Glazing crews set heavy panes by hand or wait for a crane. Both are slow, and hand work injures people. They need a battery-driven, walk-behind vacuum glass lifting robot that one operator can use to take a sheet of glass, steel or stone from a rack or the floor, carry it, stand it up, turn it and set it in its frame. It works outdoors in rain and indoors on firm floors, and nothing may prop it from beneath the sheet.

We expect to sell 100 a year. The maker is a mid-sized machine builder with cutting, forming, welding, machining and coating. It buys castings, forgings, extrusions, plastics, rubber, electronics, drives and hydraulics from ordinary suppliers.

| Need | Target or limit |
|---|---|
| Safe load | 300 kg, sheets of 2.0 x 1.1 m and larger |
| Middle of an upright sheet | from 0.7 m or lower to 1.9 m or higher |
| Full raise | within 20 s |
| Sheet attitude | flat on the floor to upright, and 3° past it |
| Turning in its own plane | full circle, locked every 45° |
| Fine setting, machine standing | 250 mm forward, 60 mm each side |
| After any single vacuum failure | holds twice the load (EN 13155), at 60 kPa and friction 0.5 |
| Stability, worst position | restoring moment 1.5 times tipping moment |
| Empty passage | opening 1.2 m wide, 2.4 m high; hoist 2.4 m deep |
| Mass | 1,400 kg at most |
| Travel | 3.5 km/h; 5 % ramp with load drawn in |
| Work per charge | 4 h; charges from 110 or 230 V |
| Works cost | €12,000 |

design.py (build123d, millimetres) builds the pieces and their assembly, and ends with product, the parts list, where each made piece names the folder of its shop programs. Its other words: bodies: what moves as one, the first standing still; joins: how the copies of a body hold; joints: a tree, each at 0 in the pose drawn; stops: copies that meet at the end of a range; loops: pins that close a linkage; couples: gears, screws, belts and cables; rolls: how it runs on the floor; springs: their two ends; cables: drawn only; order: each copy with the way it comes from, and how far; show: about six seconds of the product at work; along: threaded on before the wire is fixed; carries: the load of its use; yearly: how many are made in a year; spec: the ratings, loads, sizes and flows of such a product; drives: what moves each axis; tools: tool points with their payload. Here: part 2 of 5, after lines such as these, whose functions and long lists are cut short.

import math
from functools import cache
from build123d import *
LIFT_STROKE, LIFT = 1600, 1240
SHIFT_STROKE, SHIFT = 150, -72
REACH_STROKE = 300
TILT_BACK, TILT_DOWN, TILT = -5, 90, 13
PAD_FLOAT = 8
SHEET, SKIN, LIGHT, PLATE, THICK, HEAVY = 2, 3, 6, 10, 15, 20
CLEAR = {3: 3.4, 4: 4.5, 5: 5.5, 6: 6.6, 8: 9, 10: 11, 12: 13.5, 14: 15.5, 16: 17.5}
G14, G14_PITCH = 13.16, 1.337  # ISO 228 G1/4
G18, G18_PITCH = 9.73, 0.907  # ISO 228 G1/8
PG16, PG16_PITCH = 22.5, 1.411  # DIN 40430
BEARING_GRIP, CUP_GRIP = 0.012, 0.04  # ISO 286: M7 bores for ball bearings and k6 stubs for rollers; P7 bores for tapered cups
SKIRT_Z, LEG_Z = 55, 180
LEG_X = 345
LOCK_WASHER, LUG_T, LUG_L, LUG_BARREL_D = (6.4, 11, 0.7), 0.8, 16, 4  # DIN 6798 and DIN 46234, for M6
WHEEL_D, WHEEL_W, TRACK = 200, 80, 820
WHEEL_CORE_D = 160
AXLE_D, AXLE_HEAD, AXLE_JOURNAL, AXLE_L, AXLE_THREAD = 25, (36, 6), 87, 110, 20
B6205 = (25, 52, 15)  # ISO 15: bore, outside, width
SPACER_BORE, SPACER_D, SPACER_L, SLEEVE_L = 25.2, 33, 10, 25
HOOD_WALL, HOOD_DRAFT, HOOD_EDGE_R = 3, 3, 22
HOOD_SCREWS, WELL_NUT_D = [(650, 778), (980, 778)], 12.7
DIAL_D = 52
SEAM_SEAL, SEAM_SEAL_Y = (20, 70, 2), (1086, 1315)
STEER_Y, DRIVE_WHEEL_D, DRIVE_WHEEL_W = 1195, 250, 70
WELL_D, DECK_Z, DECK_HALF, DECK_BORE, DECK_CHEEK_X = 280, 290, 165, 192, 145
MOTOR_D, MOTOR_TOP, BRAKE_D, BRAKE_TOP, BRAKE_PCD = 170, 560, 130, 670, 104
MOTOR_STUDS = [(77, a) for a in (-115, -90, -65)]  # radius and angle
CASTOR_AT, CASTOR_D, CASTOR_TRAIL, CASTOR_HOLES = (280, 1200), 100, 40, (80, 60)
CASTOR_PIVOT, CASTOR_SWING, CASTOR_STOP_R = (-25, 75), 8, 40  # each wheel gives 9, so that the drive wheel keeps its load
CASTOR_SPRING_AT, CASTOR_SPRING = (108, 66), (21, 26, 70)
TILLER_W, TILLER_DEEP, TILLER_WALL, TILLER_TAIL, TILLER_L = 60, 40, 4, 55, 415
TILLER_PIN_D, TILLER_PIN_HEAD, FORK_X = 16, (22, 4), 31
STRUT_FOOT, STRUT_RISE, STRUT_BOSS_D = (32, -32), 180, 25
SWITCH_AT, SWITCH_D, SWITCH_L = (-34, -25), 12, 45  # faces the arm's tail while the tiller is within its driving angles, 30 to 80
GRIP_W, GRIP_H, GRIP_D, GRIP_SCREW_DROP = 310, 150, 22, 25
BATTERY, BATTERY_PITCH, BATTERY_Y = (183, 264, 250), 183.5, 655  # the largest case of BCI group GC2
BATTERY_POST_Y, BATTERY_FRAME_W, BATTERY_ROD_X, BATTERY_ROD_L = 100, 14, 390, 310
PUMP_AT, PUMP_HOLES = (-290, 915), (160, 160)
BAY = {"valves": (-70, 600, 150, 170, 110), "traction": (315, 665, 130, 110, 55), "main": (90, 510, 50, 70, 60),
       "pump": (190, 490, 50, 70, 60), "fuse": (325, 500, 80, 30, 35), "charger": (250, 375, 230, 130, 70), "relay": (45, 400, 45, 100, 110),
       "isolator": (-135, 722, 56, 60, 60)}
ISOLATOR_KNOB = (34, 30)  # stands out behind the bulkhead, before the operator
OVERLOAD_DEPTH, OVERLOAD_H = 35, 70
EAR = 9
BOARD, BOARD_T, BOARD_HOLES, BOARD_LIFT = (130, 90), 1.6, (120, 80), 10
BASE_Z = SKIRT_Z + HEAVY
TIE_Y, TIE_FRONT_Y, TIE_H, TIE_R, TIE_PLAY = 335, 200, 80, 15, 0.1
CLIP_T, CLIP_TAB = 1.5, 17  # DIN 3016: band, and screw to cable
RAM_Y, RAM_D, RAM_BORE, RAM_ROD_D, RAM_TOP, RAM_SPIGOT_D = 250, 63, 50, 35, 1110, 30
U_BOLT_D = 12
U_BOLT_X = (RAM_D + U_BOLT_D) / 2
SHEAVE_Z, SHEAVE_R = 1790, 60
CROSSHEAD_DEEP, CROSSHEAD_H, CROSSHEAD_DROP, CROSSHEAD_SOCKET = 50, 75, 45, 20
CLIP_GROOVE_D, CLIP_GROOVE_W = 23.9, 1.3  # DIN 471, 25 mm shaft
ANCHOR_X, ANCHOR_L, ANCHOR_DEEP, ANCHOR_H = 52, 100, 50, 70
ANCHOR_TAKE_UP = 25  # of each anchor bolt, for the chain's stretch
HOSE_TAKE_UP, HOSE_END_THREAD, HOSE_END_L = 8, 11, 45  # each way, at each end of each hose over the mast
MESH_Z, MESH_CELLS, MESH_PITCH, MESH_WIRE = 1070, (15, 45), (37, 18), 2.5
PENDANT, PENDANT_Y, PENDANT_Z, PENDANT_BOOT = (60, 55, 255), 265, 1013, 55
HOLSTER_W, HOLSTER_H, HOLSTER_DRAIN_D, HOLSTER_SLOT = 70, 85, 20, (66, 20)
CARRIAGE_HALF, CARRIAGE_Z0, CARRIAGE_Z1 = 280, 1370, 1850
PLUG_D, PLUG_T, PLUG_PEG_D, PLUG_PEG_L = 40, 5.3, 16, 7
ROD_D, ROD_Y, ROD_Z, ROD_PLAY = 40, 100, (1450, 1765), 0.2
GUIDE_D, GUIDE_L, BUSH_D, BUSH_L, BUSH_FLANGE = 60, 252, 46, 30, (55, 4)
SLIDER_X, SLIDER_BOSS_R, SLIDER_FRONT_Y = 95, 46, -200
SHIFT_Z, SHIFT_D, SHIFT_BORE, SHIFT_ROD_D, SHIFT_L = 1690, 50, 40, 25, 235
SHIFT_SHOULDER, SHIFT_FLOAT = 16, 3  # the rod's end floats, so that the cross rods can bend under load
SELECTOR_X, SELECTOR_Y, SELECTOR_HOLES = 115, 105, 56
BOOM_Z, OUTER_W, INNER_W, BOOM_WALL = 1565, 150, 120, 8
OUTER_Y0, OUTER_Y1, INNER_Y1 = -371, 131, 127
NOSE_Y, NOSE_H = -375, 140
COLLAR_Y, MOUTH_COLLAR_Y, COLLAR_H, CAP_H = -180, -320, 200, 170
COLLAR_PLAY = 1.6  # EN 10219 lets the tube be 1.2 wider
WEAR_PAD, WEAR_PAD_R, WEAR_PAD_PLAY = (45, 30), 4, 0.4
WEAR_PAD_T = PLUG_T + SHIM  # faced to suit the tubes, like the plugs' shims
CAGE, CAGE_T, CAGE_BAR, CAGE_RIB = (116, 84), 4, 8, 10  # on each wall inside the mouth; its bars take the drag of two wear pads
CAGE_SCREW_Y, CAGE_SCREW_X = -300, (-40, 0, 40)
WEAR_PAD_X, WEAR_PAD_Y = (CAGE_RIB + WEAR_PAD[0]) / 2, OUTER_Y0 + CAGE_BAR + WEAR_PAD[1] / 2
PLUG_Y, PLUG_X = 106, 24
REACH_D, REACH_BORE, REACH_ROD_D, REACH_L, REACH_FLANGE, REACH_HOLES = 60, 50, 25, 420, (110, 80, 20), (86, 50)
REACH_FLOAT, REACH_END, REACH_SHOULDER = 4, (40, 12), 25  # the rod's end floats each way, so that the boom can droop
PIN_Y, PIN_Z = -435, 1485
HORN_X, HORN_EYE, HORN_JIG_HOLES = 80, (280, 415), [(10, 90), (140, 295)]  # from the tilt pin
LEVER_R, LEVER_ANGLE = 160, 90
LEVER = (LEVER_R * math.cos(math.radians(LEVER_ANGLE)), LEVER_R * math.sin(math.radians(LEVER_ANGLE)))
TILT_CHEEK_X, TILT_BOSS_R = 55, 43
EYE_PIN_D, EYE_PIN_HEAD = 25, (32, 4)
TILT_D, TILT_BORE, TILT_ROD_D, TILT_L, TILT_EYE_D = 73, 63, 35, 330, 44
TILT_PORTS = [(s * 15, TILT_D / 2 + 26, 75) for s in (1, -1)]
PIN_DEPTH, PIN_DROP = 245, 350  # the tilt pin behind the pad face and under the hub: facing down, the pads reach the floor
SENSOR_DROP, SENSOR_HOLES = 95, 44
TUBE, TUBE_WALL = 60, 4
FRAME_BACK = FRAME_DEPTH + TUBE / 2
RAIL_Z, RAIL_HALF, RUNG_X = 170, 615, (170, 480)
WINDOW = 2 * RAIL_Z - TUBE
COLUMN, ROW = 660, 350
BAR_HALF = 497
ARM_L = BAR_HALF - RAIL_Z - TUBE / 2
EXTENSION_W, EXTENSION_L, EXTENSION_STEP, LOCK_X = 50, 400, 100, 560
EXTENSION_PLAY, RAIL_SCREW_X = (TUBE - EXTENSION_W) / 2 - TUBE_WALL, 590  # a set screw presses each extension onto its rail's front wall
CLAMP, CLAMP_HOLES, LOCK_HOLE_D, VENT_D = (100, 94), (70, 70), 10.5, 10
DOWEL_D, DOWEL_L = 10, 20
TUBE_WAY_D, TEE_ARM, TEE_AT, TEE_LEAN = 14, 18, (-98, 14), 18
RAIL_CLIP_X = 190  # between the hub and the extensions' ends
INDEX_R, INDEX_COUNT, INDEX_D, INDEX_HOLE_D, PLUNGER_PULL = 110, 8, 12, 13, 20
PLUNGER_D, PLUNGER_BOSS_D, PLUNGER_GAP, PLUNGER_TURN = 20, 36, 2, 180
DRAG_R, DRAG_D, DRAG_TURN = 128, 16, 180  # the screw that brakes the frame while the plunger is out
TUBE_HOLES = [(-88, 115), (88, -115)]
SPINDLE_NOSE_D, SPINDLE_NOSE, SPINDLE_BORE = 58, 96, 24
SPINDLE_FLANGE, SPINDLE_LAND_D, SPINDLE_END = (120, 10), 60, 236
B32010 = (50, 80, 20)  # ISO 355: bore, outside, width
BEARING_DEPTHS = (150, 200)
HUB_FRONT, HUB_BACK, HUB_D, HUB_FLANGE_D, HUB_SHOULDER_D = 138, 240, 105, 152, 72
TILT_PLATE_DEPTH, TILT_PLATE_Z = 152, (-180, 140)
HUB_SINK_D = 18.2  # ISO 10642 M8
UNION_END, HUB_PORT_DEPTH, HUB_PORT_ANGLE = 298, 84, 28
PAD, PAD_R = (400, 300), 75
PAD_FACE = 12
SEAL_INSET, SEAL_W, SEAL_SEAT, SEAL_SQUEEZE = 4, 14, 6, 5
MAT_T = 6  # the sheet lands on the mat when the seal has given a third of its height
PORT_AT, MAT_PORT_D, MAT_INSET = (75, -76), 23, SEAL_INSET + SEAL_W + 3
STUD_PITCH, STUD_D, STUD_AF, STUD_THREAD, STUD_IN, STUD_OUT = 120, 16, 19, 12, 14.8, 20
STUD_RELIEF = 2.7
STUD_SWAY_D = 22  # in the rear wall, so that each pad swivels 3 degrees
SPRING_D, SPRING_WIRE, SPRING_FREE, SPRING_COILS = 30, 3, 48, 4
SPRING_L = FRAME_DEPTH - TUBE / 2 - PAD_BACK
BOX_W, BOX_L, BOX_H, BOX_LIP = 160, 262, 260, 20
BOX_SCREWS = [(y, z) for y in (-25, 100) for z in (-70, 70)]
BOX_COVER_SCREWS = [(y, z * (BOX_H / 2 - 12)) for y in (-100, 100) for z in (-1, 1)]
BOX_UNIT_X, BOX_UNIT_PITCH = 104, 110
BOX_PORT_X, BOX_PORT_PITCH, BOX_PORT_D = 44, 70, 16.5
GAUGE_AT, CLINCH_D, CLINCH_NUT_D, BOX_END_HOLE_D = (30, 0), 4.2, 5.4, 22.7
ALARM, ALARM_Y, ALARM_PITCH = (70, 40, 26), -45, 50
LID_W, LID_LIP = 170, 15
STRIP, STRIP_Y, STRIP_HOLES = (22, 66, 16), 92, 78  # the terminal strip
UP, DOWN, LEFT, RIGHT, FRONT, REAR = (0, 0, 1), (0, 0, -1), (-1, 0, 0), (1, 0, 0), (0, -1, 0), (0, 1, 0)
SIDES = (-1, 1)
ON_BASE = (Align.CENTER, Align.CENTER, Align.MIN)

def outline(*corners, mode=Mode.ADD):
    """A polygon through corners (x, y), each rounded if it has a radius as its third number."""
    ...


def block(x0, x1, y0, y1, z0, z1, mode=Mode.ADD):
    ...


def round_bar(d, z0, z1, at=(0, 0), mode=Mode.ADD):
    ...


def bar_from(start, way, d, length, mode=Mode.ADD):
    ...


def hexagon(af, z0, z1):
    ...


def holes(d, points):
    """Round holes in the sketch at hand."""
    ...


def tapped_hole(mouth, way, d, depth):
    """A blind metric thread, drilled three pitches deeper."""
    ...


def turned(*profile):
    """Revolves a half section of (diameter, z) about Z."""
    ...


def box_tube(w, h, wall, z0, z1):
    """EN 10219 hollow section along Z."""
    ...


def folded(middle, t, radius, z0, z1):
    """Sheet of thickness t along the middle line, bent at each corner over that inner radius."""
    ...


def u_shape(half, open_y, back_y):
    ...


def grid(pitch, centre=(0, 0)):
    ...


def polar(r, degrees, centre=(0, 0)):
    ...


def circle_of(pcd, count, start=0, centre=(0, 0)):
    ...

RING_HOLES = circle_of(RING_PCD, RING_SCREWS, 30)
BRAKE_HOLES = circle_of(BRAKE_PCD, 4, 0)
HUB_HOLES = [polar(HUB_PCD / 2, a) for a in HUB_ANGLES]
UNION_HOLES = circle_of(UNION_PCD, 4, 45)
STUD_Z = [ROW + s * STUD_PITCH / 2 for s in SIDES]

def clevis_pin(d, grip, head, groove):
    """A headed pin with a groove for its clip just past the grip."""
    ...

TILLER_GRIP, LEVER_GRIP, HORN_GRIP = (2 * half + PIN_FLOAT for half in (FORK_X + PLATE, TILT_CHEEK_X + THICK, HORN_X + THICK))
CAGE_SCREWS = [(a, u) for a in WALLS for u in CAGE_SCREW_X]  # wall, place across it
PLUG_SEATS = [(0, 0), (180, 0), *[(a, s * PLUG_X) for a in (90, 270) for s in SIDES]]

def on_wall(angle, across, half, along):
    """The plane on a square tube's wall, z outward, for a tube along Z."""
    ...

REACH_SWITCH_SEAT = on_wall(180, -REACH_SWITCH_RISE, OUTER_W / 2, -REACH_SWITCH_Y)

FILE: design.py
@cache
def make_outer_boom():  # z is the machine's -y
    with BuildPart() as part:
        box_tube(OUTER_W, OUTER_W, BOOM_WALL, -OUTER_Y1, -OUTER_Y0)
        with Locations(*[on_wall(a, u, OUTER_W / 2, -CAGE_SCREW_Y) for a, u in CAGE_SCREWS]):
            Cylinder(CLEAR[8] / 2, 2 * BOOM_WALL + 1, mode=Mode.SUBTRACT)
        with Locations(REACH_SWITCH_SEAT):
            Cylinder(SWITCH_D / 2, 2 * BOOM_WALL + 1, mode=Mode.SUBTRACT)
    return part.part


@cache
def make_inner_boom():
    with BuildPart() as part:
        box_tube(INNER_W, INNER_W, BOOM_WALL, -INNER_Y1, -NOSE_Y)
        with Locations(*[on_wall(a, u, INNER_W / 2, -PLUG_Y) for a, u in PLUG_SEATS]):
            Cylinder(PLUG_PEG_D / 2, 2 * BOOM_WALL + 1, mode=Mode.SUBTRACT)
    return part.part


@cache
def make_tail_plate():  # backs the inner boom's upper wall under the wear plugs
    w = INNER_W - 2 * BOOM_WALL - COLLAR_PLAY
    with BuildPart() as part:
        with BuildSketch():
            with Locations((0, COLLAR_PLAY / 2)):
                RectangleRounded(w, w, BOOM_WALL)
            holes(REACH_D + 2 * REACH_FLOAT, [(0, 0)])
        extrude(amount=HEAVY)
    return part.part


@cache
def make_wear_pad():
    with BuildPart() as part:
        with BuildSketch():
            RectangleRounded(*[size - WEAR_PAD_PLAY for size in WEAR_PAD], WEAR_PAD_R)
        extrude(amount=WEAR_PAD_T)
    return part.part


@cache
def make_pad_cage():  # about the middle of its two pads; y runs toward the mouth
    front = WEAR_PAD_Y - OUTER_Y0
    with BuildPart() as part:
        with BuildSketch():
            with Locations((0, front - CAGE[1] / 2)):
                RectangleRounded(*CAGE, WEAR_PAD_R)
            with Locations(*[(s * WEAR_PAD_X, 0) for s in SIDES]):
                RectangleRounded(*WEAR_PAD, WEAR_PAD_R, mode=Mode.SUBTRACT)
            holes(8, [(x, WEAR_PAD_Y - CAGE_SCREW_Y) for x in CAGE_SCREW_X])
        extrude(amount=CAGE_T)
    return part.part


@cache
def make_nose_plate():
    with BuildPart() as part:
        with BuildSketch():
            Rectangle(2 * HORN_X, NOSE_H)
            holes(SHIFT_SHOULDER + 2 * REACH_FLOAT, [(0, 0)])
        extrude(amount=THICK)
    return part.part


@cache
def make_horn():  # about the tilt pin
    (y, z), back = HORN_EYE, NOSE_Y - PIN_Y
    with BuildPart() as part:
        with BuildSketch():
            outline((back, -48, 8), (back, 180, 40), (y + 48, z - 2, 28), (y + 2, z + 48, 28), (-15, 205, 80), (-48, 20, 80), (-48, -48, 40))
            holes(ROD_D + 0.05, [(0, 0)])
            holes(EYE_PIN_D, [HORN_EYE])
            holes(CLEAR[6], HORN_JIG_HOLES)
        extrude(amount=THICK)
    return part.part


@cache
def make_tilt_cheek():  # about the tilt pin
    face, foot = TILT_PLATE_DEPTH + THICK - PIN_DEPTH, PIN_DROP + TILT_PLATE_Z[0] + 10
    with BuildPart() as part:
        with BuildSketch():
            outline((TILT_BOSS_R, 0), (26, LEVER_R + 25, 40), (face + 30, PIN_DROP + 110, 20), (face, PIN_DROP + 110), (face, foot), polar(TILT_BOSS_R, 198))
            Circle(TILT_BOSS_R)
            holes(GUIDE_D + 0.3, [(0, 0)])
            holes(EYE_PIN_D, [LEVER])
        extrude(amount=THICK)
    return part.part


@cache
def make_tilt_plate():  # about the hub
    (z0, z1), x = TILT_PLATE_Z, HORN_X
    with BuildPart() as part:
        with BuildSketch():
            outline((-x, z0, 10), (x, z0, 10), (x, z1, 25), (-x, z1, 25), (-x, 55, 20), (-DRAG_R - 24, 22, 15), (-DRAG_R - 24, -22, 15), (-x, -55, 20))
            holes(HUB_D + 0.3, [(0, 0)])
            holes(8, HUB_HOLES)
            holes(PLUNGER_D + 1, [(0, INDEX_R)])
            holes(DRAG_D, [(-DRAG_R, 0)])
            holes(5, [(s * SENSOR_HOLES / 2, -SENSOR_DROP) for s in SIDES])
        extrude(amount=THICK)
    return part.part


PLUNGER_NOSE = FRAME_BACK + PLUNGER_GAP


@cache
def make_plunger_boss():  # holds the plunger right up to the centre plate; z is the depth
    with BuildPart() as part:
        round_bar(PLUNGER_BOSS_D, PLUNGER_NOSE, TILT_PLATE_DEPTH)
        round_bar(PLUNGER_D, PLUNGER_NOSE, TILT_PLATE_DEPTH, mode=Mode.SUBTRACT)
    return part.part


@cache
def make_lever_pin():
    return clevis_pin(EYE_PIN_D - 0.05, LEVER_GRIP, EYE_PIN_HEAD, (CLIP_GROOVE_D, CLIP_GROOVE_W))


@cache
def make_horn_pin():
    return clevis_pin(EYE_PIN_D - 0.05, HORN_GRIP, EYE_PIN_HEAD, (CLIP_GROOVE_D, CLIP_GROOVE_W))


# ================================================================ hub and head
@cache
def make_hub_housing():  # z is the depth behind the pad face
    seat, a, b = B32010[1] - CUP_GRIP, BEARING_DEPTHS[0] + B32010[2], BEARING_DEPTHS[1]
    with BuildPart() as part:
        turned((seat + 2, HUB_FRONT), (HUB_FLANGE_D - 2, HUB_FRONT), (HUB_FLANGE_D, HUB_FRONT + 1), (HUB_FLANGE_D, TILT_PLATE_DEPTH), (HUB_D, TILT_PLATE_DEPTH),
               (HUB_D, HUB_BACK - 1), (HUB_D - 2, HUB_BACK), (seat + 2, HUB_BACK), (seat, HUB_BACK - 1), (seat, b), (HUB_SHOULDER_D, b), (HUB_SHOULDER_D, a),
               (seat, a), (seat, HUB_FRONT + 1))
        with Locations(*[Plane((*p, HUB_FRONT), z_dir=DOWN) for p in HUB_HOLES]):
            CounterSinkHole(CLEAR[8] / 2, HUB_SINK_D / 2, TILT_PLATE_DEPTH - HUB_FRONT, 90)
        for point in UNION_HOLES:
            tapped_hole((*point, HUB_BACK), DOWN, 5, 12)
    return part.part


SPINDLE_SEAT_END = BEARING_DEPTHS[1] + B32010[2] - 3
SPINDLE_SCREW_DEPTH = (SPINDLE_NOSE + FRAME_BACK - THICK) / 2 - 1


@cache
def make_spindle():
    (flange_d, flange_t), d, nose = SPINDLE_FLANGE, B32010[0], SPINDLE_NOSE_D
    land, a, b = FRAME_BACK + flange_t, SPINDLE_SEAT_END - 1, SPINDLE_SEAT_END + 3
    with BuildPart() as part:
        turned((SPINDLE_BORE, SPINDLE_NOSE), (nose - 2, SPINDLE_NOSE), (nose, SPINDLE_NOSE + 1), (nose, FRAME_BACK), (flange_d, FRAME_BACK), (flange_d, land),
               (SPINDLE_LAND_D, land), (SPINDLE_LAND_D, BEARING_DEPTHS[0]), (d, BEARING_DEPTHS[0]), (d, a), (d - 2.4, a), (d - 2.4, b), (d, b),
               (d, SPINDLE_END - 1.2), (d - 2.4, SPINDLE_END), (SPINDLE_BORE, SPINDLE_END))
        bar_from((0, 0, SPINDLE_SCREW_DEPTH), REAR, 6, nose, Mode.SUBTRACT)
    return part.part


@cache
def make_centre_plate():
    with BuildPart() as part:
        with BuildSketch():
            RectangleRounded(WINDOW, WINDOW, 8)
            holes(SPINDLE_NOSE_D + 0.3, [(0, 0)])
            holes(INDEX_HOLE_D, circle_of(2 * INDEX_R, INDEX_COUNT))
            holes(TUBE_WAY_D, TUBE_HOLES)
        extrude(amount=THICK)
    return part.part


def cross_holes(d, heights, way=REAR):
    """Holes through both walls of a frame tube that stands along Z."""
    for z in heights:
        bar_from(Vector(0, 0, z) - Vector(way) * TUBE, way, d, 2 * TUBE, Mode.SUBTRACT)


def stud_holes(heights):
    cross_holes(STUD_D + 0.5, heights)
    for z in heights:
        bar_from((0, 0, z), REAR, STUD_SWAY_D, TUBE, Mode.SUBTRACT)


@cache
def make_rail():  # tube with its inner seam scarfed, for the extensions to slide in
    with BuildPart() as part:
        box_tube(TUBE, TUBE, TUBE_WALL, -RAIL_HALF, RAIL_HALF)
        for s in SIDES:
            bar_from((-EXTENSION_PLAY, -TUBE, s * LOCK_X), REAR, LOCK_HOLE_D, 2 * TUBE, Mode.SUBTRACT)
            bar_from((0, 0, s * RAIL_SCREW_X), RIGHT, CLEAR[8], TUBE, Mode.SUBTRACT)
            bar_from((0, 0, s * RAIL_CLIP_X), RIGHT, 6, TUBE, Mode.SUBTRACT)
    return part.part


@cache
def make_rung():
    with BuildPart() as part:
        box_tube(TUBE, TUBE, TUBE_WALL, -WINDOW / 2, WINDOW / 2)
        cross_holes(TUBE_WAY_D, [0], RIGHT)
        bar_from((0, 0, 0), REAR, 6, TUBE, Mode.SUBTRACT)
    return part.part


@cache
def make_middle_arm():
    with BuildPart() as part:
        box_tube(TUBE, TUBE, TUBE_WALL, BAR_HALF - ARM_L, BAR_HALF)
        stud_holes(STUD_Z)
    return part.part


@cache
def make_pad_bar():
    with BuildPart() as part:
        box_tube(TUBE, TUBE, TUBE_WALL, -BAR_HALF, BAR_HALF)
        stud_holes([s * z for s in SIDES for z in STUD_Z])
        cross_holes(VENT_D, [0], RIGHT)
        for s in SIDES:
            bar_from((0, 0, s * RAIL_Z), RIGHT, DOWEL_D + 0.2, TUBE, Mode.SUBTRACT)
    return part.part


@cache
def make_tube_cap():
    with BuildPart() as part:
        with BuildSketch():
            RectangleRounded(TUBE - 2, TUBE - 2, 2 * TUBE_WALL - 1)
        extrude(amount=SKIN)
    return part.part


CLAMP_X = COLUMN - TUBE / 2 - PLATE
EXTENSION_HOLES = [LOCK_X - k * EXTENSION_STEP for k in range(3)]


@cache
def make_rail_extension():  # slides out of the rail for wider sheets
    with BuildPart() as part:
        box_tube(EXTENSION_W, EXTENSION_W, TUBE_WALL, CLAMP_X - EXTENSION_L, CLAMP_X)
        cross_holes(LOCK_HOLE_D, EXTENSION_HOLES)
    return part.part


@cache
def make_clamp_plate():
    with BuildPart() as part:
        with BuildSketch():
            RectangleRounded(*CLAMP, 6)
            holes(CLEAR[8], grid(CLAMP_HOLES))
        extrude(amount=PLATE)
    return part.part


@cache
def make_clamp_seat():  # its dowel sets the pad bar's height
    with BuildPart() as part:
        add(make_clamp_plate())
        round_bar(DOWEL_D, 0, PLATE, mode=Mode.SUBTRACT)
    return part.part


def pad_outline(inset, mode=Mode.ADD):
    RectangleRounded(PAD[0] - 2 * inset, PAD[1] - 2 * inset, PAD_R - inset, mode=mode)


PAD_STUDS = [(0, s * STUD_PITCH / 2) for s in SIDES]


@cache
def make_pad_plate():  # its face is z = 0, and it looks along +z
    with BuildPart() as part:
        with BuildSketch():
            pad_outline(0)
            holes(STUD_THREAD, PAD_STUDS)
            holes(G14, [PORT_AT])
        extrude(amount=-THICK)
        with BuildSketch():
            pad_outline(SEAL_INSET)
            pad_outline(SEAL_INSET + SEAL_W, Mode.SUBTRACT)
        extrude(amount=-SEAL_SEAT, mode=Mode.SUBTRACT)
    return part.part


@cache
def make_pad_seal():  # closed-cell EPDM, drawn as moulded; the groove squeezes it by a quarter
    with BuildPart() as part:
        with BuildSketch(Plane.XY.offset(-SEAL_SEAT)):
            pad_outline(SEAL_INSET - SEAL_SQUEEZE / 2)
            pad_outline(SEAL_INSET + SEAL_W + SEAL_SQUEEZE / 2, Mode.SUBTRACT)
        extrude(amount=SEAL_SEAT + PAD_FACE)
        fillet(part.edges().group_by(Axis.Z)[-1], (SEAL_W + SEAL_SQUEEZE) / 2 - 2)
    return part.part


@cache
def make_pad_mat():  # pimpled sheet, which lets the air pass under the load; drawn flat
    with BuildPart() as part:
        with BuildSketch():
            pad_outline(MAT_INSET)
            holes(MAT_PORT_D, [PORT_AT])
        extrude(amount=MAT_T)
    return part.part


STUD_COLLAR, STUD_SHANK = SPRING_L - PAD_FLOAT, SPRING_L + TUBE
STUD_LAND = STUD_SHANK + 2


@cache
def make_pad_stud():  # z = 0 on the pad's back; set in thread sealant, which locks it and shuts its hole
    m, root, end = STUD_THREAD, STUD_THREAD - 2.6, STUD_SHANK + STUD_OUT
    with BuildPart() as part:
        turned((0, -STUD_IN), (root, -STUD_IN), (m, 1.3 - STUD_IN), (m, -STUD_RELIEF), (root, -STUD_RELIEF), (root, 0), (STUD_D, 0),
               (STUD_D, STUD_SHANK - 0.5), (STUD_D - 1, STUD_SHANK), (m, STUD_SHANK), (m, STUD_LAND), (root, STUD_LAND), (root, STUD_LAND + STUD_RELIEF),
               (m, STUD_LAND + STUD_RELIEF), (m, end - 1.3), (root, end), (0, end))
        hexagon(STUD_AF, 0, STUD_COLLAR)
    return part.part


@cache
def make_pad_spring():
    with BuildPart() as part:
        round_bar(SPRING_D, 0, SPRING_L)
        round_bar(SPRING_D - 2 * SPRING_WIRE, 0, SPRING_L, mode=Mode.SUBTRACT)
    return part.part


# ================================================================ vacuum boxes; x runs outward from the slider, z forward
BOX_UNIT_SCREWS = [(BOX_UNIT_X, s * BOX_UNIT_PITCH / 2) for s in SIDES]
BOX_PORTS = [(BOX_PORT_X, s * BOX_PORT_PITCH / 2) for s in SIDES]
STRIP_SCREWS = [(STRIP_Y, s * STRIP_HOLES / 2) for s in SIDES]
BOX_BACK_HOLES, BOX_WALL_HOLES = ((CLEAR[8], BOX_SCREWS), (CLINCH_D, grid(BOARD_HOLES) + STRIP_SCREWS)), ((CLEAR[6], BOX_UNIT_SCREWS), (BOX_PORT_D, BOX_PORTS))
BOX_LIP_X, BOX_HALF = BOX_W - 1.5 * SHEET, BOX_L / 2 - 2 * SHEET
BOX_FOLD = ([(BOX_LIP_X, BOX_LIP - BOX_H / 2), *[(x, y) for y, x in u_shape((BOX_H - SHEET) / 2, BOX_LIP_X, SHEET / 2)], (BOX_LIP_X, BOX_H / 2 - BOX_LIP)],
            SHEET, SHEET, -BOX_HALF, BOX_HALF)
BOX_COVER_FOLD = ([(x, y) for y, x in u_shape((BOX_L - SHEET) / 2, 0, BOX_W - SHEET / 2)], SHEET, SHEET, -BOX_H / 2, BOX_H / 2)

LID_FOLD = (u_shape((BOX_L + SHEET) / 2 + 1, -LID_LIP, SHEET / 2), SHEET, SHEET / 2, 0, LID_W)
ALARM_SCREWS = [(ALARM_Y + s * ALARM_PITCH / 2, 0) for s in SIDES]


@cache
def make_vacuum_box():
    with BuildPart() as part:
        folded(*BOX_FOLD)
        for d, points in BOX_BACK_HOLES:
            for along, up in points:
                bar_from((0, up, -along), RIGHT, d, SHEET, Mode.SUBTRACT)
        for along, up in BOX_COVER_SCREWS:
            bar_from((BOX_W - 2 * SHEET, up, along), RIGHT, CLINCH_NUT_D, SHEET, Mode.SUBTRACT)
        for d, points in BOX_WALL_HOLES:
            for x, along in points:
                bar_from((x, -BOX_H / 2, along), REAR, d, BOX_H, Mode.SUBTRACT)
    return part.part


@cache
def make_vacuum_box_cover():  # z is up, y to the rear
    with BuildPart() as part:
        folded(*BOX_COVER_FOLD)
        bar_from((BOX_W / 2, -BOX_L / 2, 0), REAR, BOX_END_HOLE_D, BOX_L, Mode.SUBTRACT)
        bar_from((BOX_W, *GAUGE_AT), LEFT, DIAL_D + 0.3, SHEET, Mode.SUBTRACT)
        for along, up in BOX_COVER_SCREWS + ALARM_SCREWS:
            bar_from((BOX_W, along, up), LEFT, CLEAR[4], SHEET, Mode.SUBTRACT)
    return part.part


@cache
def make_box_lid():  # sheds the rain over the cover's seams; z runs outward, y up
    with BuildPart() as part:
        folded(*LID_FOLD)
        for d, points in BOX_WALL_HOLES:
            for out, along in points:
                bar_from((along, 0, out), REAR, d, SHEET, Mode.SUBTRACT)
    return part.part


# ================================================================ standard parts
HEX_AF = {3: 5.5, 5: 8, 6: 10, 8: 13, 10: 16, 12: 18, 14: 21, 16: 24, 20: 30}
NUT_H = {3: 2.4, 6: 5.2, 8: 6.8, 10: 8.4, 12: 10.8, 14: 12.8, 16: 14.8, 20: 18}
SHOULDER_SCREW = {10: (8, 13, 16, 7, 5), 16: (12, 18, 24, 11, 8)}  # thread and its length, head and its height, key
WASHER = {16: (17, 30, 3)}
WIDE_WASHER, THICK_WASHER, SHIM_RING = (13, 37, 3), (17, 40, 6), (17, 24, 0.5)  # ISO 7093 M12, DIN 7349 M16, DIN 988


def socket(af, z0, z1):
    with BuildSketch(Plane.XY.offset(z0)) as sketch:
        RegularPolygon(af / 2, 6, major_radius=False)
    extrude(sketch.sketch, z1 - z0, mode=Mode.SUBTRACT)


@cache
def make_cap_screw(d, length):  # ISO 4762
    head, key = {3: (5.5, 2.5), 5: (8.5, 4), 6: (10, 5), 8: (13, 6), 10: (16, 8), 12: (18, 10), 16: (24, 14)}[d]
    with BuildPart() as part:
        round_bar(d, -length, 0)
        round_bar(head, 0, d)
        socket(key, 0.45 * d, d)
    return part.part


@cache
def make_button_screw(d, length):  # ISO 7380
    head, key = {4: (7.6, 2.5), 5: (9.5, 3), 6: (10.5, 4), 8: (14, 5), 10: (17.5, 6)}[d]
    with BuildPart() as part:
        turned((0, -length), (d, -length), (d, 0), (head, 0), (head, 0.1 * d), (0.85 * head, 0.33 * d), (0.8 * d, 0.55 * d), (0, 0.55 * d))
        socket(key, 0.2 * d, 0.55 * d)
    return part.part


@cache
def make_countersunk_screw(d, length):  # ISO 10642
    with BuildPart() as part:
        turned((0, -length), (d, -length), (d, -0.62 * d), (2.24 * d, 0), (0, 0))
        socket(5, -0.44 * d, 0)
    return part.part


@cache
def make_hex_bolt(d, length):  # ISO 4017
    with BuildPart() as part:
        round_bar(d, -length, 0)
        hexagon(HEX_AF[d], 0, 0.66 * d)
    return part.part


@cache
def make_threaded_rod(d, length):  # also the ISO 4026 set screw
    with BuildPart() as part:
        round_bar(d, -length, 0)
    return part.part


@cache
def make_dowel(d, length):  # ISO 2338
    with BuildPart() as part:
        round_bar(d, 0, length)
        chamfer(part.edges().filter_by(GeomType.CIRCLE), 0.5)
    return part.part


@cache
def make_nut(d, thin=False, locking=False):  # ISO 4032, ISO 4035, ISO 10511
    h = d / 2 if thin else NUT_H[d]
    with BuildPart() as part:
        hexagon(HEX_AF[d], 0, h)
        if locking:
            round_bar(0.9 * HEX_AF[d], h, h + 0.3 * d)
        round_bar(d, 0, 2 * d, mode=Mode.SUBTRACT)
    return part.part


@cache
def make_ring(bore, d, width):  # washers, bearing rings, seals
    with BuildPart() as part:
        round_bar(d, 0, width)
        round_bar(bore, 0, width, mode=Mode.SUBTRACT)
    return part.part


@cache
def make_clip(groove, d, t, gap):  # DIN 471, DIN 472, DIN 6799
    with BuildPart() as part:
        round_bar(d, 0, t)
        round_bar(groove, 0, t, mode=Mode.SUBTRACT)
        block(-gap / 2, gap / 2, 0, d, 0, t, Mode.SUBTRACT)
    return part.part


@cache
def make_shoulder_screw(d, shoulder):  # ISO 7379; z = 0 where the thread leaves the shoulder
    m, length, head_d, head_h, key = SHOULDER_SCREW[d]
    with BuildPart() as part:
        turned((0, -length), (m, -length), (m, 0), (d, 0), (d, shoulder), (head_d, shoulder), (head_d, shoulder + head_h), (0, shoulder + head_h))
        socket(key, shoulder + 0.4 * head_h, shoulder + head_h)
    return part.part


@cache
def make_ring_lug():  # DIN 46234; its wire leaves along x
    bore, d, _ = LOCK_WASHER
    with BuildPart() as part:
        round_bar(d, 0, LUG_T)
        block(0, LUG_L, -LUG_BARREL_D / 4, LUG_BARREL_D / 4, 0, LUG_T)
        bar_from((LUG_L, 0, LUG_BARREL_D / 2), LEFT, LUG_BARREL_D, 5)
        round_bar(bore, 0, LUG_T, mode=Mode.SUBTRACT)
    return part.part


@cache
def make_clinch_nut():  # M4
    with BuildPart() as part:
        turned((4, -0.9), (CLINCH_NUT_D, -0.9), (CLINCH_NUT_D, 0), (7.9, 0), (7.9, 2), (4, 2))
    return part.part


@cache
def make_grease_nipple():  # DIN 71412 A, M6
    with BuildPart() as part:
        turned((0, -5.5), (6, -5.5), (6, 0), (4.5, 0), (4.5, 5.5), (6.5, 7), (5, 10), (0, 10))
        hexagon(7, 0, 3)
    return part.part


@cache
def make_p_clip(d):  # DIN 3016; z = 0 under its screw, and the cable runs along y
    r = d / 2 + CLIP_T
    with BuildPart() as part:
        block(-CLIP_TAB, 7, -6, 6, 0, CLIP_T)
        bar_from((-CLIP_TAB, -6, r), REAR, 2 * r, 12)
        bar_from((-CLIP_TAB, -6, r), REAR, d, 12, Mode.SUBTRACT)
        round_bar(6.4, 0, CLIP_T, mode=Mode.SUBTRACT)
    return part.part

@cache
def make_gland():  # PG16; z = 0 on the wall
    with BuildPart() as part:
        turned((14, -10), (PG16, -10), (PG16, 20), (18, 26), (14, 26))
        for z0, z1 in ((0, 5), (9, 20)):
            hexagon(27, z0, z1)
        round_bar(14, 0, 20, mode=Mode.SUBTRACT)
    return part.part


@cache
def make_small_gland():  # M16 x 1.5; z = 0 on the wall
    with BuildPart() as part:
        turned((10, -8), (16, -8), (16, 20), (14, 25), (10, 25))
        for z0, z1 in ((0, 3.5), (7, 20)):
            hexagon(19, z0, z1)
        round_bar(10, 0, 20, mode=Mode.SUBTRACT)
    return part.part


@cache
def make_flat_nut(d, af, h):  # lock nuts for glands and pipe threads
    with BuildPart() as part:
        hexagon(af, 0, h)
        round_bar(d, 0, h, mode=Mode.SUBTRACT)
    return part.part


@cache
def make_standoff():  # M3, male below and female above
    with BuildPart() as part:
        hexagon(HEX_AF[3], 0, BOARD_LIFT)
        round_bar(3, -6, 0)
        round_bar(3, BOARD_LIFT - 7, BOARD_LIFT, mode=Mode.SUBTRACT)
    return part.part


@cache
def make_taper_cone():  # 32010; z = 0 at its back face
    bore, _, width = B32010
    with BuildPart() as part:
        turned((bore, 0), (62, 0), (62, 2), (74.8, 3), (66, width - 1), (bore, width - 1))
    return part.part


@cache
def make_taper_cup():
    _, d, width = B32010
    with BuildPart() as part:
        turned((74.1, 4.5), (d, 4.5), (d, width), (65.6, width))
    return part.part


@cache
def make_lock_nut():  # DIN 981 KM10
    with BuildPart() as part:
        turned((B32010[0], 0), (61, 0), (70, 3), (70, 11), (B32010[0], 11))
        with PolarLocations(35, 4):
            Box(5, 6, 22, mode=Mode.SUBTRACT)
    return part.part


@cache
def make_u_bolt():  # DIN 3570; its legs point to +y
    leg = TIE_Y + PLATE + 16 - RAM_Y
    with BuildPart() as part:
        with BuildSketch(Plane.XZ):
            with Locations((-U_BOLT_X, 0)):
                Circle(U_BOLT_D / 2)
        revolve(axis=Axis.Z, revolution_arc=180)
        for s in SIDES:
            bar_from((s * U_BOLT_X, 0, 0), REAR, U_BOLT_D, leg)
    return part.part


@cache
def make_grommet(hole, bore, wall):
    with BuildPart() as part:
        turned((bore, -2), (hole + 1, -2), (hole + 3, 0), (hole, 0), (hole, wall), (hole + 5, wall), (hole + 5, wall + 2), (bore, wall + 2))
    return part.part


@cache
def make_well_nut():  # M6, drawn up; z = 0 on the outer face of its flange
    d, grip = WELL_NUT_D, 2 + HOOD_WALL
    with BuildPart() as part:
        turned((6, 0), (d + 4, 0), (d + 4, -2), (d, -2), (d, -grip), (d + 1.2, -grip - 0.5), (d + 1.2, -grip - 3), (d, -grip - 5), (d, -15), (6, -15))
    return part.part


# ================================================================ bought units
@cache
def make_load_tyre():
    with BuildPart() as part:
        round_bar(WHEEL_D, -WHEEL_W / 2, WHEEL_W / 2)
        fillet(part.edges().filter_by(GeomType.CIRCLE), 7)
        round_bar(WHEEL_CORE_D, -WHEEL_W, WHEEL_W, mode=Mode.SUBTRACT)
    return part.part


WHEEL_SEAT_X = LEG_X + HEAVY + SPACER_L


@cache
def make_load_wheel():
    w, seat, deep = WHEEL_W / 2, B6205[1] - BEARING_GRIP, B6205[2]
    a = WHEEL_SEAT_X + deep - TRACK / 2
    with BuildPart() as part:
        turned((seat, -w), (72, -w), (78, -8), (136, -8), (142, -w), (WHEEL_CORE_D, -w), (WHEEL_CORE_D, w), (142, w), (136, 8), (78, 8), (72, w - 8), (seat, w - 8),
               (seat, a + SLEEVE_L), (seat - 6, a + SLEEVE_L), (seat - 6, a), (seat, a))
    return part.part


RING_Z = DECK_Z - 24


@cache
def make_slewing_ring():  # the drive unit's fixed ring, with its two steering stops
    with BuildPart() as part:
        round_bar(250, RING_Z, DECK_Z)
        for s in SIDES:
            block(*sorted((s * 97, s * 119)), -32, -10, RING_Z - 12, RING_Z)
        round_bar(186.2, RING_Z, DECK_Z, mode=Mode.SUBTRACT)
        for point in RING_HOLES:
            round_bar(8, RING_Z, DECK_Z, point, Mode.SUBTRACT)
    return part.part


@cache
def make_drive_gearbox():
    axle, x = DRIVE_WHEEL_D / 2, DRIVE_WHEEL_W / 2 + 3
    with BuildPart() as part:
        round_bar(186, RING_Z - 11, DECK_Z + THICK)
        bar_from((x, 0, axle), RIGHT, 170, 52)
        block(x, x + 45, -40, 40, axle, RING_Z - 11)
        bar_from((-30, 0, axle), RIGHT, 40, x + 30)
        block(-10, 10, 85, 118, RING_Z - 11, RING_Z - 1)
    return part.part


@cache
def make_drive_motor():  # with its brake and encoder in the top housing
    z = DECK_Z + THICK
    with BuildPart() as part:
        turned((0, z), (MOTOR_D + 10, z), (MOTOR_D + 10, z + 25), (MOTOR_D, z + 25), (MOTOR_D, MOTOR_TOP), (BRAKE_D, MOTOR_TOP + 6), (BRAKE_D, BRAKE_TOP), (0, BRAKE_TOP))
        for stud in MOTOR_STUDS:
            round_bar(10, MOTOR_TOP - 2, MOTOR_TOP + 16, polar(*stud))
        for point in BRAKE_HOLES:
            round_bar(8, BRAKE_TOP - 20, BRAKE_TOP, point, Mode.SUBTRACT)
    return part.part


@cache
def make_solid_wheel(d, w, bore):
    with BuildPart() as part:
        round_bar(d, -w / 2, w / 2)
        fillet(part.edges().filter_by(GeomType.CIRCLE), w / 8)
        round_bar(bore, -w, w, mode=Mode.SUBTRACT)
    return part.part


@cache
def make_castor_plate():
    with BuildPart() as part:
        with BuildSketch(Plane.XY.offset(LEG_Z)):
            RectangleRounded(CASTOR_HOLES[0] + 24, CASTOR_HOLES[1] + 24, 8)
            holes(CLEAR[10], grid(CASTOR_HOLES))
        extrude(amount=-LIGHT)
        round_bar(30, LEG_Z - 36, LEG_Z - LIGHT)
    return part.part


CASTOR_STOP, CASTOR_ROOF = (CASTOR_PIVOT[0], CASTOR_PIVOT[1] + CASTOR_STOP_R), CASTOR_SPRING_AT[1] + CASTOR_SPRING[2]


@cache
def make_castor_fork():
    half, top, (y, z) = 31.5, CASTOR_ROOF + LIGHT, CASTOR_PIVOT
    with BuildPart() as part:
        with BuildSketch(Plane.YZ):
            outline((y - 20, top), (y - 20, z - 17, 15), (y + 15, z - 17, 15), (45, top))
        extrude(amount=half, both=True)
        block(-27.5, 27.5, -60, 60, 0, CASTOR_ROOF, Mode.SUBTRACT)
        block(-half, half, 0, CASTOR_SPRING_AT[0] + 16, CASTOR_ROOF, top)
        round_bar(CASTOR_SPRING[0] - 1, CASTOR_ROOF - 8, CASTOR_ROOF, (0, CASTOR_SPRING_AT[0]))
        round_bar(70, top, LEG_Z - LIGHT - 0.1)
        round_bar(30.1, LEG_Z - 36, LEG_Z, mode=Mode.SUBTRACT)
        for point, d in ((CASTOR_PIVOT, 12), (CASTOR_STOP, 10)):
            bar_from((-half, *point), RIGHT, d, 2 * half)
    return part.part


@cache
def make_castor_arm():  # swings until the fork's stop pin meets the rim of its hole
    axle, (y, z), (seat_y, seat_z) = CASTOR_D / 2, CASTOR_PIVOT, CASTOR_SPRING_AT
    sway = 4 * CASTOR_STOP_R * math.sin(math.radians(CASTOR_SWING / 4))
    with BuildPart() as part:
        with BuildSketch(Plane.YZ):
            outline((y - 17, z - 15, 10), (CASTOR_TRAIL, axle - 18, 40), (seat_y + 15, seat_z - 12), (seat_y + 15, seat_z), (y + 45, z + 5, 20),
                    (y + 15, z + 55, 10), (y - 17, z + 55, 10))
            holes(12.1, [CASTOR_PIVOT])
            holes(10 + sway, [polar(CASTOR_STOP_R, 90 - CASTOR_SWING / 2, CASTOR_PIVOT)])
        extrude(amount=27, both=True)
        block(-22, 22, -60, 140, 0, CASTOR_ROOF, Mode.SUBTRACT)
        block(-22, 22, seat_y - 15, seat_y + 15, seat_z - LIGHT, seat_z)
        round_bar(CASTOR_SPRING[0] - 1, seat_z, seat_z + 8, (0, seat_y))
        bar_from((-27, CASTOR_TRAIL, axle), RIGHT, 15, 54)
    return part.part


@cache
def make_seam_seal():
    with BuildPart() as part:
        Box(*SEAM_SEAL, align=ON_BASE)
    return part.part


@cache
def make_tiller_head():  # z = 0 on the arm's end
    w, deep = TILLER_W - 2 * TILLER_WALL - 0.4, TILLER_DEEP - 2 * TILLER_WALL - 0.4
    with BuildPart() as part:
        with BuildSketch():
            RectangleRounded(w, deep, TILLER_WALL)
        extrude(amount=-2 * GRIP_SCREW_DROP)
        with BuildSketch(Plane.XZ):
            outline((-36, 0), (36, 0), (50, GRIP_H + 12, 20), (-50, GRIP_H + 12, 20))
        extrude(amount=24, both=True)
        bar_from((-TILLER_W, 0, -GRIP_SCREW_DROP), RIGHT, 8.5, 2 * TILLER_W, Mode.SUBTRACT)
        add(make_tiller_grip(), mode=Mode.SUBTRACT)
    return part.part


@cache
def make_tiller_grip():
    with BuildPart() as part:
        with BuildSketch(Plane.XZ):
            with Locations((0, GRIP_H / 2 + 6)):
                RectangleRounded(GRIP_W, GRIP_H, 60)
                RectangleRounded(GRIP_W - 2 * GRIP_D, GRIP_H - 2 * GRIP_D, 60 - GRIP_D, mode=Mode.SUBTRACT)
        extrude(amount=GRIP_D / 2, both=True)
        fillet(part.edges().group_by(Axis.Y)[0] + part.edges().group_by(Axis.Y)[-1], GRIP_D / 2 - 2)
    return part.part


STRUT_LENGTH = math.hypot(STRUT_FOOT[0], STRUT_RISE - STRUT_FOOT[1])
STRUT_X = FORK_X + PLATE + 10


def strut_eye():
    bar_from((-9.8, 0, 0), RIGHT, 18, 15.6)
    bar_from((-20, 0, 0), RIGHT, 10.1, 40, Mode.SUBTRACT)


@cache
def make_strut_tube():  # z = 0 in its eye, on the tiller
    with BuildPart() as part:
        round_bar(10, 6, 12)
        round_bar(18, 12, 120)
        round_bar(8.1, 16, 120, mode=Mode.SUBTRACT)
        strut_eye()
    return part.part


@cache
def make_strut_rod():  # z = 0 in its eye, on the fork
    with BuildPart() as part:
        round_bar(8, -130, -6)
        strut_eye()
    return part.part


@cache
def make_battery():
    w, l, h = BATTERY
    with BuildPart() as part:
        Box(w, l, h, align=ON_BASE)
        fillet(part.edges().filter_by(Axis.Z), 8)
        for s in SIDES:
            round_bar(18, h, h + 20, (0, s * BATTERY_POST_Y))
    return part.part


@cache
def make_power_unit():  # foot, tank, pump block and motor
    with BuildPart() as part:
        with BuildSketch():
            RectangleRounded(PUMP_HOLES[0] + 26, PUMP_HOLES[1] + 26, 10)
            holes(CLEAR[8], grid(PUMP_HOLES))
        extrude(amount=LIGHT)
        round_bar(170, LIGHT, 275)
        block(-65, 65, -65, 65, 275, 335)
        round_bar(125, 335, 530)
        round_bar(30, 275, 295, (0, -70))
        for s in SIDES:
            round_bar(8, 530, 546, (s * 30, 0))
    return part.part


@cache
def make_bay_unit(unit):  # z = 0 on the bulkhead
    _, _, w, h, deep = BAY[unit]
    with BuildPart() as part:
        with BuildSketch():
            RectangleRounded(w + 4 * EAR, h, 4)
            holes(CLEAR[6], [(s * (w / 2 + EAR), 0) for s in SIDES])
        extrude(amount=LIGHT)
        if unit == "valves":
            block(-35, 35, -h / 2, h / 2, LIGHT, deep - 45)
            for y in (-55, 0, 55):
                block(-30, 30, y - 23, y + 23, deep - 45, deep)
                bar_from((-w / 2, y, deep - 22), RIGHT, 40, w)
            bar_from((0, h / 2, OVERLOAD_DEPTH), FRONT, G14, 12, Mode.SUBTRACT)
        else:
            block(-w / 2, w / 2, -h / 2, h / 2, LIGHT, deep - 12)
            for s in SIDES:
                round_bar(8, deep - 12, deep, (s * w / 4, 0))
        if unit == "isolator":
            d, h = ISOLATOR_KNOB
            round_bar(d, -PLATE - h / 2, 0)
            block(-4, 4, 2 - d / 2, d / 2 - 2, -PLATE - h, -PLATE - h / 2)
    return part.part


@cache
def make_overload_switch():
    with BuildPart() as part:
        round_bar(G14, -10, 0)
        hexagon(27, 0, 12)
        round_bar(30, 12, OVERLOAD_H - 28)
        block(-14, 14, -14, 14, OVERLOAD_H - 28, OVERLOAD_H)
    return part.part


@cache
def make_panel_unit(d, head_d, head_h, deep):  # stop button, key switch, inlet, meter, gauge, sounder; z = 0 on the panel
    with BuildPart() as part:
        round_bar(d, -deep, 0)
        round_bar(head_d, 0, head_h)
        fillet(part.edges().group_by(Axis.Z)[-1], head_h / 3)
    return part.part


@cache
def make_pendant():
    with BuildPart() as part:
        Box(*PENDANT, align=ON_BASE)
        fillet(part.edges(), 12)
        round_bar(16, PENDANT[2], PENDANT[2] + PENDANT_BOOT)
        for x in SIDES:
            for k in range(5):
                bar_from((x * 11, PENDANT[1] / 2, HOLSTER_H + 15 + 24 * k), REAR, 14, 3)
        bar_from((0, PENDANT[1] / 2, PENDANT[2] - 30), REAR, 30, 18)
    return part.part


@cache
def make_guard_mesh():
    (nx, nz), (px, pz) = MESH_CELLS, MESH_PITCH
    rim, cell = Wire.make_rect(nx * px + MESH_WIRE, nz * pz + MESH_WIRE), Wire.make_rect(px - MESH_WIRE, pz - MESH_WIRE)
    return Solid.extrude(Face(rim, [place * cell for place in GridLocations(px, pz, nx, nz).locations]), (0, 0, MESH_WIRE))


ANCHOR_TOP = ANCHOR_TAKE_UP + 35


@cache
def make_chain_anchor():  # z = 0 on its block
    with BuildPart() as part:
        round_bar(14, -ANCHOR_H - 80, ANCHOR_TAKE_UP + NUT_H[14])
        block(-10, 10, -9, 9, ANCHOR_TAKE_UP + NUT_H[14], ANCHOR_TOP)
        bar_from((-12, 0, ANCHOR_TOP - 8), RIGHT, 6, 24)
    return part.part


FITTING_L = 56


@cache
def make_hose_fitting():  # G1/4 adaptor, swivel nut and crimped ferrule
    with BuildPart() as part:
        round_bar(G14, -11, 20)
        hexagon(19, 0, 7)
        hexagon(19, 10, 20)
        round_bar(17, 20, FITTING_L)
        round_bar(6, -11, FITTING_L, mode=Mode.SUBTRACT)
    return part.part


@cache
def make_hose_end():  # G1/4 swivel nut and crimped ferrule; its cone is left out
    with BuildPart() as part:
        hexagon(19, 0, HOSE_END_THREAD + 3)
        round_bar(17, HOSE_END_THREAD + 3, HOSE_END_L)
        round_bar(G14, 0, HOSE_END_THREAD, mode=Mode.SUBTRACT)
        round_bar(6, 0, HOSE_END_L, mode=Mode.SUBTRACT)
    return part.part


SELECTOR_BODY, SELECTOR_PORTS, ELBOW = (40, 112, 34), [(0, 22), (0, -8)], (62, 32)
SELECTOR_H, SELECTOR_COIL_L = SELECTOR_BODY[2], 40
SELECTOR_OUTLETS = [(-SELECTOR_BODY[0] / 2, 28 * k - 42, 22) for k in range(4)]  # two for reach, two for side shift


@cache
def make_selector_valve():  # z = 0 on the carriage
    w, l, h = SELECTOR_BODY
    with BuildPart() as part:
        with BuildSketch():
            Rectangle(SELECTOR_HOLES + 16, 70)
            holes(CLEAR[6], [(s * SELECTOR_HOLES / 2, 0) for s in SIDES])
        extrude(amount=LIGHT)
        block(-w / 2, w / 2, -l / 2, l / 2, LIGHT, h)
        bar_from((0, -l / 2, (LIGHT + h) / 2), FRONT, 26, SELECTOR_COIL_L)
        for mouth in SELECTOR_OUTLETS:
            bar_from(mouth, RIGHT, G14, 12, Mode.SUBTRACT)
        for point in SELECTOR_PORTS:
            round_bar(G14, SELECTOR_H - 12, SELECTOR_H, point, Mode.SUBTRACT)
    return part.part


@cache
def make_hose_elbow():
    length, height = ELBOW
    with BuildPart() as part:
        round_bar(G14, -11, height - 8)
        hexagon(19, 0, 7)
        hexagon(19, 12, 22)
        block(-8, 8, -8, 8, height - 8, height + 8)
        bar_from((8, 0, height), RIGHT, 12, 18)
        bar_from((26, 0, height), RIGHT, 17, length - 26)
    return part.part


# Cylinders stand along z. Each piston meets the ends of its bore at the ends of the stroke.
PISTON = 25
RAM_FLOOR, RAM_PORT_Z = 120, 50  # the bore's floor and the port above the mast base
RAM_PISTON = BASE_Z + RAM_FLOOR + LIFT / 2


def hollow_barrel(bore, rod, floor, stroke, end):
    round_bar(bore, floor, floor + stroke + PISTON, mode=Mode.SUBTRACT)
    round_bar(rod + 0.1, floor, end, mode=Mode.SUBTRACT)


def piston_rod(bore, rod, length):
    round_bar(bore - 0.1, 0, PISTON)
    round_bar(rod, PISTON, length)


@cache
def make_lift_cylinder():
    top = RAM_TOP - BASE_Z
    with BuildPart() as part:
        turned((0, 1 - HEAVY), (RAM_SPIGOT_D, 1 - HEAVY), (RAM_SPIGOT_D, 0), (RAM_D + 6, 0), (RAM_D + 6, 78), (RAM_D + 12, 82), (RAM_D + 12, 86), (RAM_D, 92),
               (RAM_D, top - 72), (RAM_D + 8, top - 68), (RAM_D + 8, top - 2), (RAM_D + 4, top), (0, top))
        bar_from((0, 25, RAM_PORT_Z), REAR, 22, 22)
        round_bar(10, -HEAVY, 3, mode=Mode.SUBTRACT)
        hollow_barrel(RAM_BORE, RAM_ROD_D, RAM_FLOOR, LIFT_STROKE / 2, top)
    return part.part


@cache
def make_lift_rod():
    shoulder = SHEAVE_Z - CROSSHEAD_DROP - RAM_PISTON
    with BuildPart() as part:
        piston_rod(RAM_BORE, RAM_ROD_D, shoulder)
        round_bar(AXLE_D - 0.1, shoulder, shoulder + CROSSHEAD_SOCKET - 2)
    return part.part


SHIFT_BASE_X, SHIFT_FLOOR = HEAVY - CARRIAGE_HALF, 28
SHIFT_ROD_L = SLIDER_X - SHIFT_STROKE / 2 - SHIFT_BASE_X - SHIFT_FLOOR


@cache
def make_shift_cylinder():
    with BuildPart() as part:
        round_bar(SHIFT_D, 0, SHIFT_L)
        for z in (14, 40):
            bar_from((0, 0, z), FRONT, 18, SHIFT_D / 2 + 12)
        round_bar(12, 0, 20, mode=Mode.SUBTRACT)
        hollow_barrel(SHIFT_BORE, SHIFT_ROD_D, SHIFT_FLOOR, SHIFT_STROKE, SHIFT_L)
    return part.part


@cache
def make_shift_rod():
    with BuildPart() as part:
        piston_rod(SHIFT_BORE, SHIFT_ROD_D, SHIFT_ROD_L)
        round_bar(12, SHIFT_ROD_L - 25, SHIFT_ROD_L, mode=Mode.SUBTRACT)
    return part.part


REACH_BASE_Y, REACH_FLOOR, REACH_PORT = OUTER_Y1 + THICK, 40, (15, CAP_H / 2 + 7, 65)
REACH_ROD_L = REACH_BASE_Y - REACH_FLOOR - NOSE_Y


@cache
def make_reach_cylinder():  # z = 0 on the face of its rear flange
    w, h, t = REACH_FLANGE
    with BuildPart() as part:
        block(-w / 2, w / 2, -h / 2, h / 2, -t, 0)
        block(-25, 25, h / 2, REACH_PORT[1] + 6, -t, 0)
        for s in SIDES:
            round_bar(12, 0, REACH_PORT[2], (s * REACH_PORT[0], REACH_PORT[1]))
        round_bar(REACH_D, 0, REACH_L)
        for point in grid(REACH_HOLES):
            round_bar(CLEAR[10], -t, 0, point, Mode.SUBTRACT)
            round_bar(18, -t, -10, point, Mode.SUBTRACT)
        hollow_barrel(REACH_BORE, REACH_ROD_D, REACH_FLOOR, REACH_STROKE, REACH_L)
    return part.part


@cache
def make_reach_rod():
    with BuildPart() as part:
        piston_rod(REACH_BORE, REACH_ROD_D, REACH_ROD_L)
        round_bar(REACH_END[0], REACH_ROD_L - REACH_END[1], REACH_ROD_L)
        round_bar(12, REACH_ROD_L - 25, REACH_ROD_L, mode=Mode.SUBTRACT)
    return part.part


def lever_eye(tilt):
    return polar(LEVER_R, LEVER_ANGLE + tilt)


def tilt_length(tilt):
    """The tilt cylinder from eye to eye."""
    return math.dist(HORN_EYE, lever_eye(tilt))


TILT_FLOOR = 36
TILT_STROKE = math.ceil(tilt_length(TILT_DOWN) - tilt_length(TILT_BACK)) + 1
TILT_ROD_L = tilt_length(TILT_BACK) - TILT_FLOOR - 0.5


def cross_eye(z, half):
    bar_from((-half, 0, z), RIGHT, TILT_EYE_D, 2 * half)
    bar_from((-half, 0, z), RIGHT, EYE_PIN_D + 0.05, 2 * half, Mode.SUBTRACT)


@cache
def make_tilt_cylinder():  # z = 0 in its cross tube
    with BuildPart() as part:
        round_bar(TILT_D, 18, TILT_L)
        block(-28, 28, 22, TILT_PORTS[0][1], 40, 110)
        for mouth in TILT_PORTS:
            bar_from(mouth, FRONT, G14, 12, Mode.SUBTRACT)
        cross_eye(0, HORN_X - 0.5)
        hollow_barrel(TILT_BORE, TILT_ROD_D, TILT_FLOOR, TILT_STROKE, TILT_L)
    return part.part


@cache
def make_tilt_rod():
    with BuildPart() as part:
        piston_rod(TILT_BORE, TILT_ROD_D, TILT_ROD_L)
        cross_eye(TILT_ROD_L, TILT_CHEEK_X - 0.5)
    return part.part


@cache
def make_inclinometer():
    with BuildPart() as part:
        with BuildSketch():
            RectangleRounded(SENSOR_HOLES + 14, 32, 4)
            holes(CLEAR[5], [(s * SENSOR_HOLES / 2, 0) for s in SIDES])
        extrude(amount=4)
        block(-15, 15, -16, 16, 4, 18)
    return part.part


PLUNGER_SEAT = TILT_PLATE_DEPTH + THICK


@cache
def make_plunger_body():  # M20 x 1.5; z is the depth
    with BuildPart() as part:
        round_bar(PLUNGER_D, PLUNGER_NOSE, PLUNGER_SEAT)
        hexagon(24, PLUNGER_SEAT, PLUNGER_SEAT + 28)
        round_bar(INDEX_D + 0.05, FRAME_BACK, PLUNGER_SEAT + 28, mode=Mode.SUBTRACT)
        round_bar(16, PLUNGER_SEAT - 4, PLUNGER_SEAT + PLUNGER_PULL, mode=Mode.SUBTRACT)
    return part.part


@cache
def make_plunger_pin():  # half a turn of its lever draws it out on a cam, which is left out
    tip, knob = FRAME_BACK - THICK - 1, PLUNGER_SEAT + 28
    with BuildPart() as part:
        turned((0, tip), (INDEX_D - 3, tip), (INDEX_D, tip + 1.5), (INDEX_D, PLUNGER_SEAT - 4), (15.8, PLUNGER_SEAT - 4), (15.8, PLUNGER_SEAT), (INDEX_D, PLUNGER_SEAT),
               (INDEX_D, knob), (24, knob), (24, knob + 22), (20, knob + 24), (0, knob + 24))
        bar_from((0, 0, knob + 14), LEFT, 12, 75)
    return part.part


DRAG_THREAD = (FRAME_BACK + 5, FRAME_BACK + 65)


@cache
def make_drag_screw():  # z is the depth
    a, b = DRAG_THREAD
    with BuildPart() as part:
        turned((0, FRAME_BACK), (12, FRAME_BACK), (12, a), (DRAG_D, a), (DRAG_D, b), (20, b), (20, b + 25), (0, b + 25))
        bar_from((0, -50, b + 14), REAR, 10, 100)
    return part.part


UNION_PORT_DEPTH = UNION_END - 22


@cache
def make_union_housing():  # z is the depth
    with BuildPart() as part:
        round_bar(HUB_D, HUB_BACK, HUB_BACK + LIGHT)
        round_bar(58, HUB_BACK, UNION_END)
        for s in SIDES:
            bar_from((0, 0, UNION_PORT_DEPTH), (s, 0, 0), 16, 44)
        round_bar(SPINDLE_BORE, HUB_BACK, UNION_END - 6, mode=Mode.SUBTRACT)
        for point in UNION_HOLES:
            round_bar(CLEAR[5], HUB_BACK, UNION_END, point, Mode.SUBTRACT)
    return part.part


HUB_PORT_WAYS = [(*polar(s, HUB_PORT_ANGLE), 0) for s in SIDES]
HUB_PORT_R = SPINDLE_BORE / 2 - 2


@cache
def make_union_shaft():
    with BuildPart() as part:
        round_bar(SPINDLE_BORE - 0.1, HUB_PORT_DEPTH - 9, UNION_END - 6.1)
        for way in HUB_PORT_WAYS:
            mouth = Vector(0, 0, HUB_PORT_DEPTH) + Vector(way) * HUB_PORT_R
            bar_from(mouth, way, 15, 5, Mode.SUBTRACT)
            bar_from(mouth, -Vector(way), G18, 7, Mode.SUBTRACT)
    return part.part


@cache
def make_push_fitting(thread, depth, length=18):
    with BuildPart() as part:
        round_bar(thread, -depth, 0)
        hexagon(round(thread + 3 + (thread > G14) * 3), 0, 7)
        round_bar(13, 7, length)
        round_bar(6, -depth, length, mode=Mode.SUBTRACT)
    return part.part


@cache
def make_silencer():  # M16 x 1.5
    with BuildPart() as part:
        round_bar(16, -12, 0)
        hexagon(22, 0, 6)
        round_bar(15, 6, 16)
    return part.part


@cache
def make_port_screen():  # G1/4, z = 0 on the plate; its head stays 3 below the mat's face
    with BuildPart() as part:
        turned((7, -6), (G14, -6), (G14, 0), (22, 0), (22, 1.5), (19, 3), (7, 3))
    return part.part


@cache
def make_tube_tee():
    with BuildPart() as part:
        bar_from((-TEE_ARM, 0, 0), RIGHT, 12, 2 * TEE_ARM)
        round_bar(11, 0, TEE_ARM)
    return part.part


# The units in a vacuum box stand on z = 0, with their length along y.
def box_unit_holes():
    for _, y in BOX_UNIT_SCREWS:
        round_bar(6, 0, 12, (0, y), Mode.SUBTRACT)


@cache
def make_vacuum_pump():
    with BuildPart() as part:
        block(-28, 28, -75, 75, 0, 16)
        bar_from((0, -75, 44), REAR, 60, 95)
        block(-30, 30, 20, 75, 16, 88)
        box_unit_holes()
    return part.part


@cache
def make_reservoir():
    with BuildPart() as part:
        bar_from((0, -118, 58), REAR, 100, 236)
        fillet(part.edges().filter_by(GeomType.CIRCLE), 30)
        for _, y in BOX_UNIT_SCREWS:
            round_bar(24, 0, 16, (0, y))
        box_unit_holes()
    return part.part


@cache
def make_vacuum_alarm():  # z = 0 on the box's cover
    with BuildPart() as part:
        Box(*ALARM, align=ON_BASE)
        fillet(part.edges().filter_by(Axis.Z), 4)
        for s in SIDES:
            round_bar(4, 0, 8, (s * ALARM_PITCH / 2, 0), Mode.SUBTRACT)
    return part.part
